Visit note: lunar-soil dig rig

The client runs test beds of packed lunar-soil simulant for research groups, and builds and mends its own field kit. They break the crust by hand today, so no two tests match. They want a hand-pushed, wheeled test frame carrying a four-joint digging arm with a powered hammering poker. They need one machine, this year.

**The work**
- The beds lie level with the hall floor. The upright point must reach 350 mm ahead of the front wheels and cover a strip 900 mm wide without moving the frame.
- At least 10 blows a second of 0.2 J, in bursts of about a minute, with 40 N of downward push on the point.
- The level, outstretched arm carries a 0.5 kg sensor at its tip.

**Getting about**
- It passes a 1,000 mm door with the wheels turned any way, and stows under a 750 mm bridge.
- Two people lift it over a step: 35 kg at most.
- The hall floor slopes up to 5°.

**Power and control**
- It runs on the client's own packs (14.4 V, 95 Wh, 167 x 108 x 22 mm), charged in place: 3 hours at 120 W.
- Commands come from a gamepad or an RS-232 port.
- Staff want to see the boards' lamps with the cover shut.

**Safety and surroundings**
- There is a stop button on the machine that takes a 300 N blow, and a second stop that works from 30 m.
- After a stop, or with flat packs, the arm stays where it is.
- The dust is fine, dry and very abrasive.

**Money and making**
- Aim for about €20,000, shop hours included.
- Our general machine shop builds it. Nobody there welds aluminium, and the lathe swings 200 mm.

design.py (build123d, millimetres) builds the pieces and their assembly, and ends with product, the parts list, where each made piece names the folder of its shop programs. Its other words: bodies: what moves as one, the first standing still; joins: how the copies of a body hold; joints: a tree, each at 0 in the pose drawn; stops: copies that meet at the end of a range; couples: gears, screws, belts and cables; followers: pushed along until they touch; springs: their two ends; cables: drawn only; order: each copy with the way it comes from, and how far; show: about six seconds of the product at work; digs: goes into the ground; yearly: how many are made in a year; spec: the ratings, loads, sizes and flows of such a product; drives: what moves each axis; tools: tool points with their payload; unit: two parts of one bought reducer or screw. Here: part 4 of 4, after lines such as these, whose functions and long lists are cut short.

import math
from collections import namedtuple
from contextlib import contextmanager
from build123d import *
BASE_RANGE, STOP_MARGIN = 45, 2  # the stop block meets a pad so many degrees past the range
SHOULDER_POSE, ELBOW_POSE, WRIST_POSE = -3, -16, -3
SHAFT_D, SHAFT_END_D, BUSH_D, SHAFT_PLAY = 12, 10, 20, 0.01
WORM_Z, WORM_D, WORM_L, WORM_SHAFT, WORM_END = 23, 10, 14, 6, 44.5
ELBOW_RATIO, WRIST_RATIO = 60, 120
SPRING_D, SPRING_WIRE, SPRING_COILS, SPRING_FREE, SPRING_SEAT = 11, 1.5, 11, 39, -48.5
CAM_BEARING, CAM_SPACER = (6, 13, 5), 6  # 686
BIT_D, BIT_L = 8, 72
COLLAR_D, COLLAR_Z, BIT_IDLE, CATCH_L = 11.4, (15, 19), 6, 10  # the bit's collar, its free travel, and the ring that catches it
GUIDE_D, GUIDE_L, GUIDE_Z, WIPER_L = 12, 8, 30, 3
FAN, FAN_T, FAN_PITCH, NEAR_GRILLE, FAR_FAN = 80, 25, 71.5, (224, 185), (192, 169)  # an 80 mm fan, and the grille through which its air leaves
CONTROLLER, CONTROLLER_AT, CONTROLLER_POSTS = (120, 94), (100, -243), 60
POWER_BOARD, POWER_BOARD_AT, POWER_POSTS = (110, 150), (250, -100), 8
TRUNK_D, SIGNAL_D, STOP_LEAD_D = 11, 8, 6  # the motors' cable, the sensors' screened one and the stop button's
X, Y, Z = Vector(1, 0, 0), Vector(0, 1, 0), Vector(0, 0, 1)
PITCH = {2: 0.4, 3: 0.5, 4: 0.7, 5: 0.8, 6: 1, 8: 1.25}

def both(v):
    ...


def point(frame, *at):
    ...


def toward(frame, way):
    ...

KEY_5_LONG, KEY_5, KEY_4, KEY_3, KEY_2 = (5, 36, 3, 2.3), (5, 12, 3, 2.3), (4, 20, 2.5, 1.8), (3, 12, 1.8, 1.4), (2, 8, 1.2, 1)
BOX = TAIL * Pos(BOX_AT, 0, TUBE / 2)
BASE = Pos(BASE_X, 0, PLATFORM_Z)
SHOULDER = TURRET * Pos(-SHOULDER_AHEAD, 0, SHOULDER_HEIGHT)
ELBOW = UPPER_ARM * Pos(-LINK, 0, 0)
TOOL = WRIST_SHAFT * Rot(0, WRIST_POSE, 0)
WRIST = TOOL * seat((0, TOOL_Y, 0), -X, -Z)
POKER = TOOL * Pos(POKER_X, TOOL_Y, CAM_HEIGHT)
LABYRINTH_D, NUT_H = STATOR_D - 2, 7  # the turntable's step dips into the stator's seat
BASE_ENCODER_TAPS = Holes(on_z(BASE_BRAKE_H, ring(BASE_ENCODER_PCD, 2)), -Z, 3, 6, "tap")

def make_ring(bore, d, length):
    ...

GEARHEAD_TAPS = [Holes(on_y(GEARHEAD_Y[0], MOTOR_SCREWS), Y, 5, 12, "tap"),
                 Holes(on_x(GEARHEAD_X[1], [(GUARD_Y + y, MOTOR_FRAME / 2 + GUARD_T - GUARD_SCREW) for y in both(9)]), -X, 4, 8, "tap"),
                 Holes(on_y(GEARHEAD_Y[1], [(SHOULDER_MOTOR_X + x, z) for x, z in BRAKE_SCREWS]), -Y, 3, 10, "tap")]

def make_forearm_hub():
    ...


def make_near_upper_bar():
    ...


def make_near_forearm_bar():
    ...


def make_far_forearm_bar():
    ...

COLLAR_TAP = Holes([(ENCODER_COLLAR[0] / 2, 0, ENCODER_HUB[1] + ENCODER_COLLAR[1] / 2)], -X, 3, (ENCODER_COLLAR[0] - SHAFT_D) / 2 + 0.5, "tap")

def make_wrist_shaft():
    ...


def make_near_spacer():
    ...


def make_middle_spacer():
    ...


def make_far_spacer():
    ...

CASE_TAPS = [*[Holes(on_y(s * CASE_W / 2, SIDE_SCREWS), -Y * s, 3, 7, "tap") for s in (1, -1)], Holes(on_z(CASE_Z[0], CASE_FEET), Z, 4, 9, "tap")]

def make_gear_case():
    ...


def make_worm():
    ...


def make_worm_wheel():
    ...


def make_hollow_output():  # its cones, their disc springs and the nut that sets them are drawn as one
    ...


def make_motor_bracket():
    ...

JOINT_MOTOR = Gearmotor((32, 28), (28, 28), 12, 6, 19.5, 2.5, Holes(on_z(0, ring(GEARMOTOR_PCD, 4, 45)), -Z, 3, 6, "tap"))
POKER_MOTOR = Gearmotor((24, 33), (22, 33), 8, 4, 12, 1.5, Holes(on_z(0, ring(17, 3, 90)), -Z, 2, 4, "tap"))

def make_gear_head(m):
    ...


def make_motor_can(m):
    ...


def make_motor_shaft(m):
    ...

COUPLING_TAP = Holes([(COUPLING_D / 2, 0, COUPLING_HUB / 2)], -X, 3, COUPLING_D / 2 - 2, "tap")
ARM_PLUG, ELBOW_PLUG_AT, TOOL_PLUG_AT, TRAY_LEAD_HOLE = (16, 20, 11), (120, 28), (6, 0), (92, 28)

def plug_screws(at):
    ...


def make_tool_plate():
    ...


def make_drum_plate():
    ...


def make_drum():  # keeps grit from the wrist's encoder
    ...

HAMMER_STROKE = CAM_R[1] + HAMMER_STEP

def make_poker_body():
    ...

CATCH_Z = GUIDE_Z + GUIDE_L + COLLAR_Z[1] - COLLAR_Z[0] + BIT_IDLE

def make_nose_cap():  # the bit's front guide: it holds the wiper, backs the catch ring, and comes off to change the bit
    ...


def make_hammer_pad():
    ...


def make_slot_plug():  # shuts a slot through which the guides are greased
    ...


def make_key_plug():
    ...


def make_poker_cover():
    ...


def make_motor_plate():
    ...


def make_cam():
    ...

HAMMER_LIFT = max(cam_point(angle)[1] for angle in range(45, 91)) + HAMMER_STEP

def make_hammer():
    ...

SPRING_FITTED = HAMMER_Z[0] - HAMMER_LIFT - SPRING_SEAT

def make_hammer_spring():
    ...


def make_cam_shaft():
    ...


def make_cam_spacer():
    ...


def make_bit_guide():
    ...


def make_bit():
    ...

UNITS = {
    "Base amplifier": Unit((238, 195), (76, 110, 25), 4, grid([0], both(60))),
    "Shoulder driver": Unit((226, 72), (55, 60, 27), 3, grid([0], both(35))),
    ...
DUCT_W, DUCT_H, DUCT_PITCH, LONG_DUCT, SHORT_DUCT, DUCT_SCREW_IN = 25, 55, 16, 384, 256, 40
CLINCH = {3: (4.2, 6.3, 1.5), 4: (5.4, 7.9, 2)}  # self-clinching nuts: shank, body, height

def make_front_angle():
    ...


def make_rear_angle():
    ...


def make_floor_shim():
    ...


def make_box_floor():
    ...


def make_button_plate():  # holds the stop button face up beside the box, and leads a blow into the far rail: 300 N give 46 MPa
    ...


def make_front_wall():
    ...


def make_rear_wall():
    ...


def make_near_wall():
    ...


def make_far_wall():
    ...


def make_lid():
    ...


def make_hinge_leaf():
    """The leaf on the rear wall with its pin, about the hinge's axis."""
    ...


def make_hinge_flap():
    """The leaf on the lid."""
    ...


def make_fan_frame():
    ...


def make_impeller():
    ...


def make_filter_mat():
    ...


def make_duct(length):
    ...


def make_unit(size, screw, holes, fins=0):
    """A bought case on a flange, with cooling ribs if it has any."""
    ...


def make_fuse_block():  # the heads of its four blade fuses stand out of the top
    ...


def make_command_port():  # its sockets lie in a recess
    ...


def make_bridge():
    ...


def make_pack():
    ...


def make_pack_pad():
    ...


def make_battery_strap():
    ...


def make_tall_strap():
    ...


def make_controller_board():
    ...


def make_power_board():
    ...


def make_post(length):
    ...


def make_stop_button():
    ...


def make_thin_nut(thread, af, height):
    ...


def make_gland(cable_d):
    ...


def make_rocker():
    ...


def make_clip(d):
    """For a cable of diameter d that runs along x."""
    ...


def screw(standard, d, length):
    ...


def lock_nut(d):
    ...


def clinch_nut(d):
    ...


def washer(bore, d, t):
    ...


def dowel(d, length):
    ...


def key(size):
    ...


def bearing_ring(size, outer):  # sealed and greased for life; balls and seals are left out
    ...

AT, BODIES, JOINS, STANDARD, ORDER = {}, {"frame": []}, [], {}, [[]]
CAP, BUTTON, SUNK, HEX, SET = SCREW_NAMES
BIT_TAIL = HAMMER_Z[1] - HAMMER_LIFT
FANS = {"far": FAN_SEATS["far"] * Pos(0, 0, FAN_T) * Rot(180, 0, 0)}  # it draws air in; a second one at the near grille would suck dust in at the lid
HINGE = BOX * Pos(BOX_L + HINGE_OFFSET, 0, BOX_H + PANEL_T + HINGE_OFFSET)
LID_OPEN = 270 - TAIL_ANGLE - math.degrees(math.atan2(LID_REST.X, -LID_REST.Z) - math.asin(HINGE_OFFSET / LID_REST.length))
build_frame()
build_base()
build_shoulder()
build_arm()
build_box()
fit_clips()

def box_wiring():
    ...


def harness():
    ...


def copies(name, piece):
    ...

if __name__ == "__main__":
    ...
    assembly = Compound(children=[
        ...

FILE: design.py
        *copies("Motor bracket", make_motor_bracket()),  # Motor bracket
        *copies("Joint gear head", make_gear_head(JOINT_MOTOR)),  # Joint gear head
        *copies("Joint motor", make_motor_can(JOINT_MOTOR)),  # Joint motor
        *copies("Joint motor shaft", make_motor_shaft(JOINT_MOTOR)),  # Joint motor shaft
        *copies("Arm plug", make_unit(ARM_PLUG, 3, plug_screws((0, 0)))),  # Arm plug
        *copies("Near upper bar", make_near_upper_bar()),  # Near upper bar
        *copies("Key 3x12", key(KEY_3)),  # Key 3x12
        *copies("Far forearm bar", make_far_forearm_bar()),  # Far forearm bar
        *copies("Forearm hub", make_forearm_hub()),  # Forearm hub
        *copies("Wrist shaft", make_wrist_shaft()),  # Wrist shaft
        *copies("Wrist gear case", make_gear_case()),  # Wrist gear case
        *copies("Wrist worm", make_worm()),  # Wrist worm
        *copies("Wrist wheel", make_worm_wheel()),  # Wrist wheel
        *copies("Wrist output", make_hollow_output()),  # Wrist output
        *copies("Tool plate", make_tool_plate()),  # Tool plate
        *copies("Near spacer", make_near_spacer()),  # Near spacer
        *copies("Middle spacer", make_middle_spacer()),  # Middle spacer
        *copies("Drum plate", make_drum_plate()),  # Drum plate
        *copies("Drum", make_drum()),  # Drum
        *copies("Far spacer", make_far_spacer()),  # Far spacer
        *copies("Poker body", make_poker_body()),  # Poker body
        *copies("Bit guide", make_bit_guide()),  # Bit guide
        *copies("Nose cap", make_nose_cap()),  # Nose cap
        *copies("Wiper", make_ring(BIT_D - 0.1, GUIDE_D + 0.08, WIPER_L)),  # Wiper
        *copies("Bit", make_bit()),  # Bit
        *copies("Catch ring", make_ring(BIT_D + 1, GUIDE_D + 0.08, CATCH_L)),  # Catch ring
        *copies("Hammer pad", make_hammer_pad()),  # Hammer pad
        *copies("Slot plug", make_slot_plug()),  # Slot plug
        *copies("Key plug", make_key_plug()),  # Key plug
        *copies("Dowel 3x24", dowel(3, 24)),  # Dowel 3x24
        *copies("Bearing 686 outer", bearing_ring(CAM_BEARING, True)),  # Bearing 686 outer
        *copies("Bearing 686 inner", bearing_ring(CAM_BEARING, False)),  # Bearing 686 inner
        *copies("Hammer", make_hammer()),  # Hammer
        *copies("Hammer spring", make_hammer_spring()),  # Hammer spring
        *copies("Poker cover", make_poker_cover()),  # Poker cover
        *copies("Cam shaft", make_cam_shaft()),  # Cam shaft
        *copies("Cam spacer", make_cam_spacer()),  # Cam spacer
        *copies("Key 2x8", key(KEY_2)),  # Key 2x8
        *copies("Cam", make_cam()),  # Cam
        *copies("Washer M3", washer(3.2, 7, 0.5)),  # Washer M3
        *copies("Motor plate", make_motor_plate()),  # Motor plate
        *copies("Poker gear head", make_gear_head(POKER_MOTOR)),  # Poker gear head
        *copies("Poker motor", make_motor_can(POKER_MOTOR)),  # Poker motor
        *copies("Poker motor shaft", make_motor_shaft(POKER_MOTOR)),  # Poker motor shaft
        *copies("Near forearm bar", make_near_forearm_bar()),  # Near forearm bar
        *copies("Front angle", make_front_angle()),  # Front angle
        *copies("Rear angle", make_rear_angle()),  # Rear angle
        *copies("Floor shim", make_floor_shim()),  # Floor shim
        *copies("Box floor", make_box_floor()),  # Box floor
        *copies("Clinch nut M3", clinch_nut(3)),  # Clinch nut M3
        *copies("Clinch nut M4", clinch_nut(4)),  # Clinch nut M4
        *copies("Gland", make_gland(TRUNK_D)),  # Gland
        *copies("Signal gland", make_gland(SIGNAL_D)),  # Signal gland
        *copies("Stop gland", make_gland(STOP_LEAD_D)),  # Stop gland
        *copies("Gland nut", make_thin_nut(20, 26, 5)),  # Gland nut
        *copies("Long duct", make_duct(LONG_DUCT)),  # Long duct
        *copies("Short duct", make_duct(SHORT_DUCT)),  # Short duct
        *copies("Battery pack", make_pack()),  # Battery pack
        *copies("Pack pad", make_pack_pad()),  # Pack pad
        *copies("Battery strap", make_battery_strap()),  # Battery strap
        *copies("Tall strap", make_tall_strap()),  # Tall strap
        *copies("Base amplifier", make_unit(*UNITS["Base amplifier"][1:], fins=9)),  # Base amplifier
        *copies("Shoulder driver", make_unit(*UNITS["Shoulder driver"][1:])),  # Shoulder driver
        *copies("Converter 24 V", make_unit(*UNITS["Converter 24 V"][1:], fins=9)),  # Converter 24 V
        *copies("Fuse block", make_fuse_block()),  # Fuse block
        *copies("Converter 12 V", make_unit(*UNITS["Converter 12 V"][1:], fins=3)),  # Converter 12 V
        *copies("Shunt regulator", make_unit(*UNITS["Shunt regulator"][1:], fins=5)),  # Shunt regulator
        *copies("Contactor", make_unit(*UNITS["Contactor"][1:])),  # Contactor
        *copies("Stop receiver", make_unit(*UNITS["Stop receiver"][1:])),  # Stop receiver
        *copies("Terminal strip", make_unit(*UNITS["Terminal strip"][1:])),  # Terminal strip
        *copies("Command port", make_command_port()),  # Command port
        *copies("Short post", make_post(POWER_POSTS)),  # Short post
        *copies("Power board", make_power_board()),  # Power board
        *copies("Tall post", make_post(CONTROLLER_POSTS)),  # Tall post
        *copies("Controller board", make_controller_board()),  # Controller board
        *copies("Rear wall", make_rear_wall()),  # Rear wall
        *copies("Near wall", make_near_wall()),  # Near wall
        *copies("Far wall", make_far_wall()),  # Far wall
        *copies("Front wall", make_front_wall()),  # Front wall
        *copies("Fan frame", make_fan_frame()),  # Fan frame
        *copies("Impeller", make_impeller()),  # Impeller
        *copies("Filter mat", make_filter_mat()),  # Filter mat
        *copies("Bridge", make_bridge()),  # Bridge
        *copies("Rocker switch", make_rocker()),  # Rocker switch
        *copies("Button plate", make_button_plate()),  # Button plate
        *copies("Stop button", make_stop_button()),  # Stop button
        *copies("Stop button nut", make_thin_nut(22, 26, 5)),  # Stop button nut
        *copies("Lid", make_lid()),  # Lid
        *copies("Hinge leaf", make_hinge_leaf()),  # Hinge leaf
        *copies("Hinge flap", make_hinge_flap()),  # Hinge flap
        *copies("Trunk clip", make_clip(TRUNK_D)),  # Trunk clip
        *copies("Signal clip", make_clip(SIGNAL_D)),  # Signal clip
        *copies("Lead clip", make_clip(6)),  # Lead clip
        *copies("Button screw M3x6", screw(BUTTON, 3, 6)),  # Button screw M3x6
        *copies("Button screw M3x8", screw(BUTTON, 3, 8)),  # Button screw M3x8
        *copies("Button screw M4x8", screw(BUTTON, 4, 8)),  # Button screw M4x8
        *copies("Button screw M4x12", screw(BUTTON, 4, 12)),  # Button screw M4x12
        *copies("Button screw M4x35", screw(BUTTON, 4, 35)),  # Button screw M4x35
        *copies("Button screw M6x16", screw(BUTTON, 6, 16)),  # Button screw M6x16
        *copies("Cap screw M2x6", screw(CAP, 2, 6)),  # Cap screw M2x6
        *copies("Cap screw M3x6", screw(CAP, 3, 6)),  # Cap screw M3x6
        *copies("Cap screw M3x8", screw(CAP, 3, 8)),  # Cap screw M3x8
        *copies("Cap screw M3x10", screw(CAP, 3, 10)),  # Cap screw M3x10
        *copies("Cap screw M3x12", screw(CAP, 3, 12)),  # Cap screw M3x12
        *copies("Cap screw M3x14", screw(CAP, 3, 14)),  # Cap screw M3x14
        *copies("Cap screw M3x25", screw(CAP, 3, 25)),  # Cap screw M3x25
        *copies("Cap screw M3x30", screw(CAP, 3, 30)),  # Cap screw M3x30
        *copies("Cap screw M3x45", screw(CAP, 3, 45)),  # Cap screw M3x45
        *copies("Cap screw M4x8", screw(CAP, 4, 8)),  # Cap screw M4x8
        *copies("Cap screw M4x12", screw(CAP, 4, 12)),  # Cap screw M4x12
        *copies("Cap screw M4x25", screw(CAP, 4, 25)),  # Cap screw M4x25
        *copies("Cap screw M4x45", screw(CAP, 4, 45)),  # Cap screw M4x45
        *copies("Cap screw M5x16", screw(CAP, 5, 16)),  # Cap screw M5x16
        *copies("Cap screw M5x20", screw(CAP, 5, 20)),  # Cap screw M5x20
        *copies("Cap screw M5x30", screw(CAP, 5, 30)),  # Cap screw M5x30
        *copies("Cap screw M6x16", screw(CAP, 6, 16)),  # Cap screw M6x16
        *copies("Cap screw M6x65", screw(CAP, 6, 65)),  # Cap screw M6x65
        *copies("Hex bolt M6x20", screw(HEX, 6, 20)),  # Hex bolt M6x20
        *copies("Hex bolt M6x60", screw(HEX, 6, 60)),  # Hex bolt M6x60
        *copies("Hex bolt M6x70", screw(HEX, 6, 70)),  # Hex bolt M6x70
        *copies("Hex bolt M6x80", screw(HEX, 6, 80)),  # Hex bolt M6x80
        *copies("Hex bolt M8x70", screw(HEX, 8, 70)),  # Hex bolt M8x70
        *copies("Set screw M3x3", screw(SET, 3, 3)),  # Set screw M3x3
        *copies("Set screw M3x6", screw(SET, 3, 6)),  # Set screw M3x6
        *copies("Sunk screw M3x14", screw(SUNK, 3, 14)),  # Sunk screw M3x14
        *copies("Sunk screw M4x12", screw(SUNK, 4, 12)),  # Sunk screw M4x12
        *copies("Sunk screw M5x12", screw(SUNK, 5, 12)),  # Sunk screw M5x12
        *copies("Sunk screw M5x16", screw(SUNK, 5, 16)),  # Sunk screw M5x16
        *copies("Lock nut M4", lock_nut(4)),  # Lock nut M4
        *copies("Lock nut M6", lock_nut(6)),  # Lock nut M6
        *copies("Lock nut M8", lock_nut(8)),  # Lock nut M8
    ])

ALU, TUBE_ALU, SHEET_ALU, STEEL, SHAFT_STEEL, BRONZE = "aluminium 6061-T6", "aluminium 6063-T6", "aluminium 5052-H32", "mild steel S235", "steel C45", "phosphor bronze"
YELLOW_ZINC = "#b3a04a zinc steel"


def made(material, *names, finish=None):
    return {name: {"folder": name.lower().replace(" ", "_"), "material": material, **({"finish": finish} if finish else {})} for name in names}


def bought(what, *parts):
    """The parts of one bought unit: (name, finish, grams) and, where it has any, its threads."""
    return {name: {"bought": what, "finish": finish, "grams": grams, **({"threads": threads} if threads else {})} for name, finish, grams, *threads in parts}


def thread(male, d, pitch, z0, z1):
    return {"male": male, "d": d, "pitch": pitch, "from": [0, 0, z0], "to": [0, 0, z1]}


def tapped(*patterns):
    return [{"male": False, "d": h.d, "pitch": PITCH[h.d], "from": list(p), "to": list(Vector(p) + h.way * h.depth)} for h in patterns for p in h.at]


def worm_gearbox(name, ratio, rated, slip):
    return bought(f"worm gearbox {ratio}:1, {WORM_Z} between centres, {rated} N m, hollow output {SHAFT_D} with slip clutch set to {slip} N m",
                  (f"{name} gear case", "#d0102c anodised aluminium", 165, *tapped(*CASE_TAPS)), (f"{name} worm", "steel", 21), (f"{name} wheel", "bronze", 35), (f"{name} output", "steel", 70))


def hinge(name, on, moves, frame, axis, **more):
    return {"name": name, "type": "hinge", "on": on, "moves": moves, "at": list(frame.position), "axis": list(toward(frame, axis)), **more}


def slide(name, on, moves, frame, span, **more):
    return {**hinge(name, on, moves, frame, Z, range=list(span), **more), "type": "slide"}


SHOULDER_RANGE, ELBOW_RANGE, WRIST_RANGE = (-30, 90), (-110, 110), (-100, 100)  # from the level, straight arm
BIT_HOME = GUIDE_Z + GUIDE_L - COLLAR_Z[0] - BIT_TAIL
BIT_RANGE, HAMMER_RANGE = [BIT_HOME, BIT_HOME + BIT_IDLE], [HAMMER_LIFT - HAMMER_STROKE - 1, HAMMER_LIFT]

product = {
    "name": "Lunar excavation arm",
    "yearly": 1,
    "pieces": {
        **made(TUBE_ALU, "Rail", "Near upper bar", "Far upper bar", "Near forearm bar", "Far forearm bar", "Front angle", "Rear angle", finish="aluminium"),
        **made(ALU, "Crush sleeve", "Bar sleeve", "Brace spacer", "Platform", "Base housing", "Turntable", "Retainer", "Foot block", "Near cheek", "Far cheek", "Shoulder spacer", "Near spacer", "Middle spacer",
               "Far spacer", "Side plate", "Tray", "Tool plate", "Poker body", "Poker cover", finish="aluminium"),
        **made("aluminium 7075-T6", "Shoulder hub", "Forearm hub", finish="aluminium"),
        **made(ALU, "Drum plate", "Motor plate", finish="#141416 anodised aluminium"),
        **made(SHEET_ALU, "Lead guard", "Motor bracket", "Box floor", "Floor shim", "Tray shim", "Battery strap", "Tall strap", finish="aluminium"),
        **made(STEEL, "Front hanger", "Rear hanger", "Leg bracket", "Caster brace", finish=YELLOW_ZINC),
        **made(SHAFT_STEEL, "Spindle", "Outer spacer", "Inner spacer", "Nut spacer", "Shoulder shaft", "Elbow shaft", "Wrist shaft", "Cam shaft", "Cam spacer", finish="steel"),
        **made(BRONZE, "Elbow bush", "Bit guide", finish="bronze"),
        **made("cast iron", "Nose cap", finish="steel"),
        **made("tool steel O1", "Cam", "Hammer", "Bit", finish="steel"),
        **made("spring steel", "Hammer spring", finish="steel"),
        **made("PA12", "Drum", finish="black plastic"),
        **made("acrylic", "Front wall", "Rear wall", "Near wall", "Far wall", "Lid", finish="clear"),
        **made("FR4", "Controller board", "Power board", finish="green plastic"),
        **made(ALU, "Button plate", finish="aluminium"),
        **made(SHAFT_STEEL, "Stop block", finish="steel"),
        **made("rubber", "Stop pad", finish="#c98a2b rubber"),
        **STANDARD,
        "Cap screw M5x30": {**STANDARD["Cap screw M5x30"], "finish": "zinc steel"},
        "Washer M6": {"bought": "ISO7089 M6"}, "Washer M3": {"bought": "ISO7089 M3"},
        "Dowel 4x10": {"bought": "ISO2338 4x10"}, "Dowel 3x24": {"bought": "ISO2338 3x24"}, "Stop pin": {"bought": "ISO2338 6x14"},
        **{f"Clinch nut M{d}": {"bought": f"CLINCH M{d}"} for d in CLINCH},
        "Rocker switch": {"bought": "snap-in rocker switch 19 x 13, 24 V 6 A", "finish": "black plastic", "grams": 4},
        **{f"Bearing {n} {part}": {"bought": f"BEARING {n}"} for n in (6002, 686) for part in ("outer", "inner")},
        **{f"Key {w}x{length}": {"bought": f"parallel key DIN 6885 A {w}x{w}x{length}", "material": "steel C45", "finish": "steel"} for w, length, *_ in (KEY_5_LONG, KEY_5, KEY_4, KEY_3, KEY_2)},
        **bought("angular contact ball bearing 7006, 30 x 55 x 13, of a matched pair with light preload", ("Bearing 7006 outer", "steel", 75), ("Bearing 7006 inner", "steel", 40)),
        **bought("bearing lock nut KM6, M30 x 1.5", ("Spindle nut", "blackened steel", 43, thread(False, 30, 1.5, 0, NUT_H))),
        **bought("urethane tube 9 x 12 x 10, 90 Shore A", ("Catch ring", "#c98a2b rubber", 0.6)),
        **bought("urethane pad 11 x 8 x 3, 90 Shore A", ("Hammer pad", "#c98a2b rubber", 0.3)),
        **bought("oblong blanking plug 15 x 3.2, rubber NBR", ("Slot plug", "black rubber", 0.2)),
        **bought("blanking plug for a 5 hole, rubber NBR", ("Key plug", "black rubber", 0.1)),
        **bought("rod wiper 8 x 12 x 3, urethane in a steel case", ("Wiper", "grey rubber", 0.5)),
        **bought("felt ring 12 x 17 x 3", ("Felt ring", "grey rubber", 0.1)),
        **bought("urethane buffer 20 x 15, 90 Shore A, with an M4 stud", ("Buffer", "grey rubber", 8, thread(True, 4, 0.7, 0, -4))),
        **bought("blanking plug 16 x 10, polyethylene", ("Window plug", "black plastic", 1)),
        **bought("rigid caster fork for a 150 wheel, zinc plated", ("Rigid fork", "zinc steel", 320)),
        **bought("swivel caster fork with brake for a 150 wheel, zinc plated", ("Swivel plate", "zinc steel", 190), ("Swivel fork", "zinc steel", 360)),
        **bought("pneumatic caster wheel 150 x 40 with ball bearings, bore 8", ("Rim", "#8a8f9c plastic", 130), ("Tyre", "#808080 rubber", 200)),
        **bought("frameless brushless torque motor 140 x 19 with Hall sensors, 24 V 7.5 A, 0.9 ohm, 4 N m", ("Base stator", "copper", 720), ("Base rotor", "steel", 190)),
        **bought("slim spring-applied brake 74 x 18, bore 24, 24 V 8 W, 4 N m", ("Base brake", "blackened steel", 340, *tapped(BASE_ENCODER_TAPS)), ("Base brake hub", "steel", 60)),
        **bought("clip-on ferrite sleeve 15 x 30 for an 8 mm cable", ("Ferrite sleeve", "black plastic", 14)),
        **bought("brushless motor 24 V 50 W with flat hollow-shaft gearbox 200:1, 34 N m, and spring-applied brake 24 V 6 W, 0.25 N m", ("Shoulder gearhead", "#16181f paint", 1350, *tapped(*GEARHEAD_TAPS)),
                 ("Shoulder output", "steel", 105), ("Shoulder motor", "#16181f paint", 620), ("Shoulder brake", "blackened steel", 220)),
        **worm_gearbox("Elbow", ELBOW_RATIO, 12, 18),
        **worm_gearbox("Wrist", WRIST_RATIO, 5, 7),
        **bought("DC motor with planetary gearhead 32 mm, 12 V 20 W, 120 rpm 1 N m", ("Joint gear head", "blackened steel", 95, *tapped(JOINT_MOTOR.taps)), ("Joint motor", "zinc steel", 80), ("Joint motor shaft", "steel", 6)),
        **bought("DC motor with planetary gearhead 24 mm, 12 V 28 W, 450 rpm 0.4 N m", ("Poker gear head", "steel", 60, *tapped(POKER_MOTOR.taps)), ("Poker motor", "zinc steel", 55), ("Poker motor shaft", "steel", 2)),
        **bought("Oldham coupling 19 x 26, bores 6, 1.7 N m", ("Coupling hub", "aluminium", 7, *tapped(COUPLING_TAP)), ("Coupling disc", "brass", 6)),
        **bought("absolute ring encoder 5 V, RS-485, bore 24", ("Base encoder", "black plastic", 25), ("Base encoder ring", "steel", 25)),
        **bought("absolute hollow-shaft encoder 5 V, RS-485, bore 15", ("Shoulder encoder", "black plastic", 18), ("Shoulder encoder hub", "aluminium", 7)),
        **bought("absolute hollow-shaft encoder 5 V, RS-485, bore 12", ("Link encoder", "aluminium", 14), ("Link encoder hub", "aluminium", 7, *tapped(COLLAR_TAP))),
        **bought("keyed modular connector, 16 contacts of 20 A and 16 screened ones for signals", ("Base plug", "black plastic", 70)),
        **bought("keyed multipole connector 16-way, 5 A", ("Arm plug", "black plastic", 7)),
        **bought("brushless servo amplifier 20 to 80 V, 7.5 A, 15 A peak", ("Base amplifier", "#2a2e33 paint", 280)),
        **bought("brushless motor driver 24 V 50 W", ("Shoulder driver", "#1f7a3a plastic", 100)),
        **bought("H-bridge speed controller with fan, 6 to 16 V 25 A, with a settable current limit", ("Bridge", "black plastic", 110)),
        **bought("DC converter 12 to 17 V in, 24 V 15 A out, with M5 studs", ("Converter 24 V", "aluminium", 300)),
        **bought("four-way blade fuse block 32 V with return bar, and fuses of 10, 4, 4 and 1 A", ("Fuse block", "black plastic", 55)),
        **bought("DC converter 12 to 17 V in, 12 V 10 A out", ("Converter 12 V", "#3a4550 paint", 160)),
        **bought("shunt regulator 27 V 50 W", ("Shunt regulator", "aluminium", 80)),
        **bought("contactor with a 9 to 36 V coil, 50 A", ("Contactor", "#6b736b plastic", 110)),
        **bought("key-fob stop receiver 9 to 30 V with a relay contact, 50 m", ("Stop receiver", "#b09a60 plastic", 55)),
        **bought("terminal strip 36-way, 20 A", ("Terminal strip", "white plastic", 60)),
        **bought("command port: RS-232 socket and gamepad receiver, 5 V", ("Command port", "#b9bde6 plastic", 50)),
        **bought("lithium-ion battery pack 14.4 V 95 Wh 8 A with protection circuit, thermistor cut-out, and a lead with an XT30 socket", ("Battery pack", "#77736e plastic", 620)),
        **bought("self-adhesive foam pad 100 x 160 x 3, flame retardant", ("Pack pad", "black rubber", 6)),
        **bought("latching emergency stop button 22 mm, 24 V 6 A", ("Stop button", "red plastic", 35, thread(True, 22, 1, 0, -13)), ("Stop button nut", "black plastic", 3, thread(False, 22, 1, 0, 5))),
        **bought("fan 80 x 25 with brushless motor and LEDs, 8 to 16 V 2 W", ("Fan frame", "#d9a8ff plastic", 45), ("Impeller", "#7fb8ff plastic", 22)),
        **bought("self-adhesive filter mat, 84 round and 5 thick, polyester", ("Filter mat", "white plastic", 2)),
        **bought("slotted wiring duct 25 x 55, PVC, 384 long", ("Long duct", "#8d8880 plastic", 70)),
        **bought("slotted wiring duct 25 x 55, PVC, 256 long", ("Short duct", "#8d8880 plastic", 47)),
        **bought("torque hinge 44 that opens 270 degrees, 0.8 N m, clear polycarbonate", ("Hinge leaf", "clear", 5), ("Hinge flap", "clear", 4)),
        **bought("cable gland M20 with lock nut", ("Gland", "black plastic", 10, thread(True, 20, 1.5, 0, -9)), ("Signal gland", "black plastic", 10, thread(True, 20, 1.5, 0, -9)),
                 ("Stop gland", "black plastic", 10, thread(True, 20, 1.5, 0, -9)), ("Gland nut", "black plastic", 2, thread(False, 20, 1.5, 0, 5))),
        **bought("oval rubber grommet for a 34 x 9 slot in a 2 wall", ("Grommet", "black rubber", 0.6)),
        **bought("rubber cable bush for a 12 hole, bore 9", ("Lead bush", "black rubber", 0.5)),
        **bought("self-adhesive cable clip for 11 mm", ("Trunk clip", "black plastic", 2)),
        **bought("self-adhesive cable clip for 8 mm", ("Signal clip", "black plastic", 1.5)),
        **bought("self-adhesive cable clip for 6 mm", ("Lead clip", "black plastic", 1)),
        **bought("hexagon spacer M3 x 60, male and female", ("Tall post", "aluminium", 4, thread(True, 3, 0.5, 0, -5), thread(False, 3, 0.5, CONTROLLER_POSTS, CONTROLLER_POSTS - 6.5))),
        **bought("hexagon spacer M3 x 8, male and female", ("Short post", "aluminium", 1, thread(True, 3, 0.5, 0, -5), thread(False, 3, 0.5, POWER_POSTS, POWER_POSTS - 6.5))),
    },
    "bodies": BODIES,
    "joins": JOINS,
    "joints": [
        hinge("base", "frame", "turret", BASE, Z, range=list(both(BASE_RANGE))),
        hinge("shoulder", "turret", "upper arm", SHOULDER, Y, range=[v - SHOULDER_POSE for v in SHOULDER_RANGE]),
        hinge("elbow", "upper arm", "forearm", ELBOW, Y, range=[v - ELBOW_POSE for v in ELBOW_RANGE]),
        hinge("wrist", "forearm", "tool", TOOL, Y, range=[v - 90 - WRIST_POSE for v in WRIST_RANGE]),
        hinge("poker", "tool", "cam", POKER, X),
        hinge("elbow worm", "upper arm", "elbow worm", ELBOW * Pos(0, 0, WORM_Z), X),
        hinge("wrist worm", "tool", "wrist worm", WRIST * Pos(0, 0, WORM_Z), X),
        slide("hammer", "tool", "hammer", POKER, HAMMER_RANGE),
        slide("bit", "tool", "bit", POKER * Pos(0, 0, CATCH_Z), BIT_RANGE),
        hinge("lid", "frame", "lid", HINGE, Y, range=[0, LID_OPEN], holds_by=["Hinge leaf-2", "Hinge flap-2"]),
        *[hinge(f"{side} fan", "frame", f"{side} impeller", fan * Pos(0, 0, FAN_T / 2), Z) for side, fan in FANS.items()],
        *[joint for k, side in enumerate(("near", "far")) for joint in (
            hinge(f"{side} front wheel", "frame", f"{side} front wheel", AT["Rim"][2 * k], Z),
            hinge(f"{side} swivel", "frame", f"{side} fork", AT["Swivel fork"][k], Z),
            hinge(f"{side} rear wheel", f"{side} fork", f"{side} rear wheel", AT["Rim"][2 * k + 1], Z))],
    ],
    "stops": [
        {"joint": "lid", "at": 0, "between": ["Lid-1", "Front wall-1"]},
        {"joint": "lid", "at": LID_OPEN, "between": ["Lid-1", "Caster brace-2"]},
        *[{"joint": "hammer", "at": v, "between": ["Hammer-1", on]} for v, on in zip(HAMMER_RANGE, ("Poker body-1", "Hammer pad-1"))],
        *[{"joint": "bit", "at": v, "between": ["Bit-1", on]} for v, on in zip(BIT_RANGE, ("Bit guide-1", "Catch ring-1"))],
    ],
    "couples": [
        {"follows": "elbow worm", "drive": "elbow", "ratio": -ELBOW_RATIO, "between": ["Elbow worm-1", "Elbow wheel-1"], "unit": True},
        {"follows": "wrist worm", "drive": "wrist", "ratio": -WRIST_RATIO, "between": ["Wrist worm-1", "Wrist wheel-1"], "unit": True},
    ],
    # The cam draws the hammer back 5 mm against 55 to 82 N; it flies 4 mm and strikes the bit with 0.25 of the spring's 0.28 J, fifteen times a second.
    # The air ahead of it passes to the cam's window and the spring's channel by four flutes, 46 mm2 in all, at under 1 kPa.
    # The chamber is never packed: 0.3 cm3 of MoS2 grease, 3 % of its free room, goes on the lobes and the ledge, and the hammer's lands get a film of thin oil.
    # A lobe takes 0.27 N m at a friction of 0.1, and 0.36 N m at 0.2.
    # An idle blow ends in urethane: the hammer sinks 0.5 into its two pads, clear of the cam's root, and the bit's collar 1.6 into the catch ring.
    # It is the ground that pushes the bit back to the hammer, not a spring
    "followers": [{"joint": "hammer", "between": ["Hammer-1", "Cam-1"], "toward": 1}, {"joint": "bit", "between": ["Bit-1", "Hammer-1"], "toward": -1}],
    "springs": [{"copy": "Hammer spring-1", "from": ["tool", list(point(POKER, 0, 0, SPRING_SEAT))], "to": ["hammer", list(point(POKER, 0, 0, SPRING_SEAT + SPRING_FITTED))]}],
    # The shoulder's brake acts on the motor's shaft whenever its coil is dead: 0.25 N m x 200 = 50 N m, twice what the level arm with its payload asks.
    # It stops the arm within 10 degrees from its full speed downward.
    # and is applied while the poker works, so that the motor needn't stand under current.
    # The worms pass on at least 25 % (elbow) and 14 % (wrist) of their motors' 1 N m: 15 and 17 N m. Their clutches slip at the peak torque, whether
    # Both worms lock themselves; shaken down to a friction of 0.05, the elbow's passes back 0.02 N m, which the drag of its gearmotor holds.
    "drives": [
        {"joint": "base", "by": ["Base stator-1", "Base rotor-1"], "rated": 4, "peak": 8, "speed": 30, "brake": True},
        {"joint": "shoulder", "by": ["Shoulder gearhead-1", "Shoulder output-1"], "rated": 34, "peak": 40, "speed": 90, "brake": True},
        {"joint": "elbow", "by": ["Joint gear head-1", "Joint motor shaft-1"], "rated": 12, "peak": 18, "speed": 12},
        {"joint": "wrist", "by": ["Joint gear head-2", "Joint motor shaft-2"], "rated": 5, "peak": 7, "speed": 6},
        {"joint": "poker", "by": ["Poker gear head-1", "Poker motor shaft-1"], "rated": 0.4, "peak": 0.6, "speed": 2700},
        *[{"joint": f"{side} fan", "by": [f"Fan frame-{k}", f"Impeller-{k}"], "rated": 0.003, "peak": 0.005, "speed": 12000} for k, side in enumerate(FANS, 1)],
    ],
    "tools": [{"on": "Bit-1", "at": list(point(POKER, 0, 0, BIT_TAIL + BIT_L)), "payload_kg": 0.5}],
    "digs": ["Bit-1"],
    # Rails. Fan, rocker switches, the wrist encoder's four leads and the feeds of converters and fuse block are single wires; every other lead is drawn as one cable with its cores and its return inside
    #   14.4 V, 30 A at peak and 14 A at rated load: five packs, each through a keyed XT30 plug, a 10 A fuse and a diode on a heat sink of its own (3.6 W, 50 K at 8 A).
    #     A rocker switch enables each pack. To charge one, its plug is pulled and put on the charger; the pack stays strapped in.
    #     A 30 A fuse and an XT60 plug lead on in 4 mm2 wire, to the contactor and back from the 24 V converter's stud, where the 12 V converter's return joins.
    #   14.4 V, 2 A a branch, fused and switched on the power board: controller, fan (through a diode), stop receiver, stop chain.
    #   Stop chain: power board, terminal strip, stop button (6 mm lead), the receiver's contact, then the coils of the contactor and of the controller's stop relay, side by side.
    #     The contactor cuts the feed of both converters. One pole of the relay opens the feed of both brakes, the other the enable lines of shoulder driver and base amplifier,
    #     so either stop halts all five drives without the program, even while the sinking arm holds the 24 V rail up. The logic stays on, reads the chain, and waits for a new start command.
    #   24 V, 15 A, by 4 mm2 wire to the fuse block beside the converter, and back from its return bar: base amplifier (9 A, for 15 A in the 0.9 ohm winding; fuse 10 A), shoulder driver (3 A; fuse 4 A),
    #     shunt regulator, which burns what the sinking arm gives back (2 A; fuse 4 A), and through the controller the brakes of shoulder and base (0.25 and 0.33 A; fuse 1 A).
    #   12 V, 10 A: the bridges, limited to 3 A (elbow), 1.2 A (wrist) and 3.5 A (poker).  5 V, 0.3 A: from the controller to the encoders and the command port.
    # Loads. All go from their driver to the terminal strip, and on to the base plug: motors and brakes by the 11 mm trunk (3 x 1.5 mm2 for the base, 13 x 0.75 mm2),
    # Hall sensors and the encoders' RS-485 bus by the 8 mm cable (7 screened pairs). From there, with each signal pair in a screen of its own:
    #   base motor and its Hall sensors (base amplifier): 8 mm loop under the platform; base brake (a transistor of the controller): 2.5 mm lead; base encoder (controller): 3 mm lead;
    #   shoulder motor (shoulder driver), brake (a transistor of the controller) and encoder (controller): a 5 mm and two 2.5 mm leads up the spindle;
    #   elbow motor (bridge 1) and elbow encoder (controller): 6 mm cable up the spindle and the far upper bar to the plug under the tray;
    #   wrist motor (bridge 2), poker motor (bridge 3) and wrist encoder: on by a 5 mm cable in the far forearm bar to the plug on the tool plate.
    "cables": box_wiring() + harness(),
    "order": ORDER[0],
    "show": [
        {"move": {"shoulder": 35, "elbow": -12, "wrist": -62, "base": 25}, "seconds": 1.2},
        {"move": {"shoulder": 2, "elbow": -20.3, "wrist": -139.7}, "seconds": 1.2},
        {"move": {"poker": 1440}, "seconds": 1, "steady": True},
        {"move": {"shoulder": 16, "base": -25}, "seconds": 1},
        {"move": {"shoulder": 2}, "seconds": 0.4},
        {"move": {"poker": 2880}, "seconds": 1, "steady": True},
        {"move": {"shoulder": 0, "elbow": 0, "wrist": 0, "base": 0}, "seconds": 1.4},
    ],
    "spec": {"grams": 32000, "volts": 14.4, "watts": 120, "run_hours": 3, "loads": [{"on": "Stop button-1", "newtons": 300, "way": list(toward(BOX, -Z))}]},
}
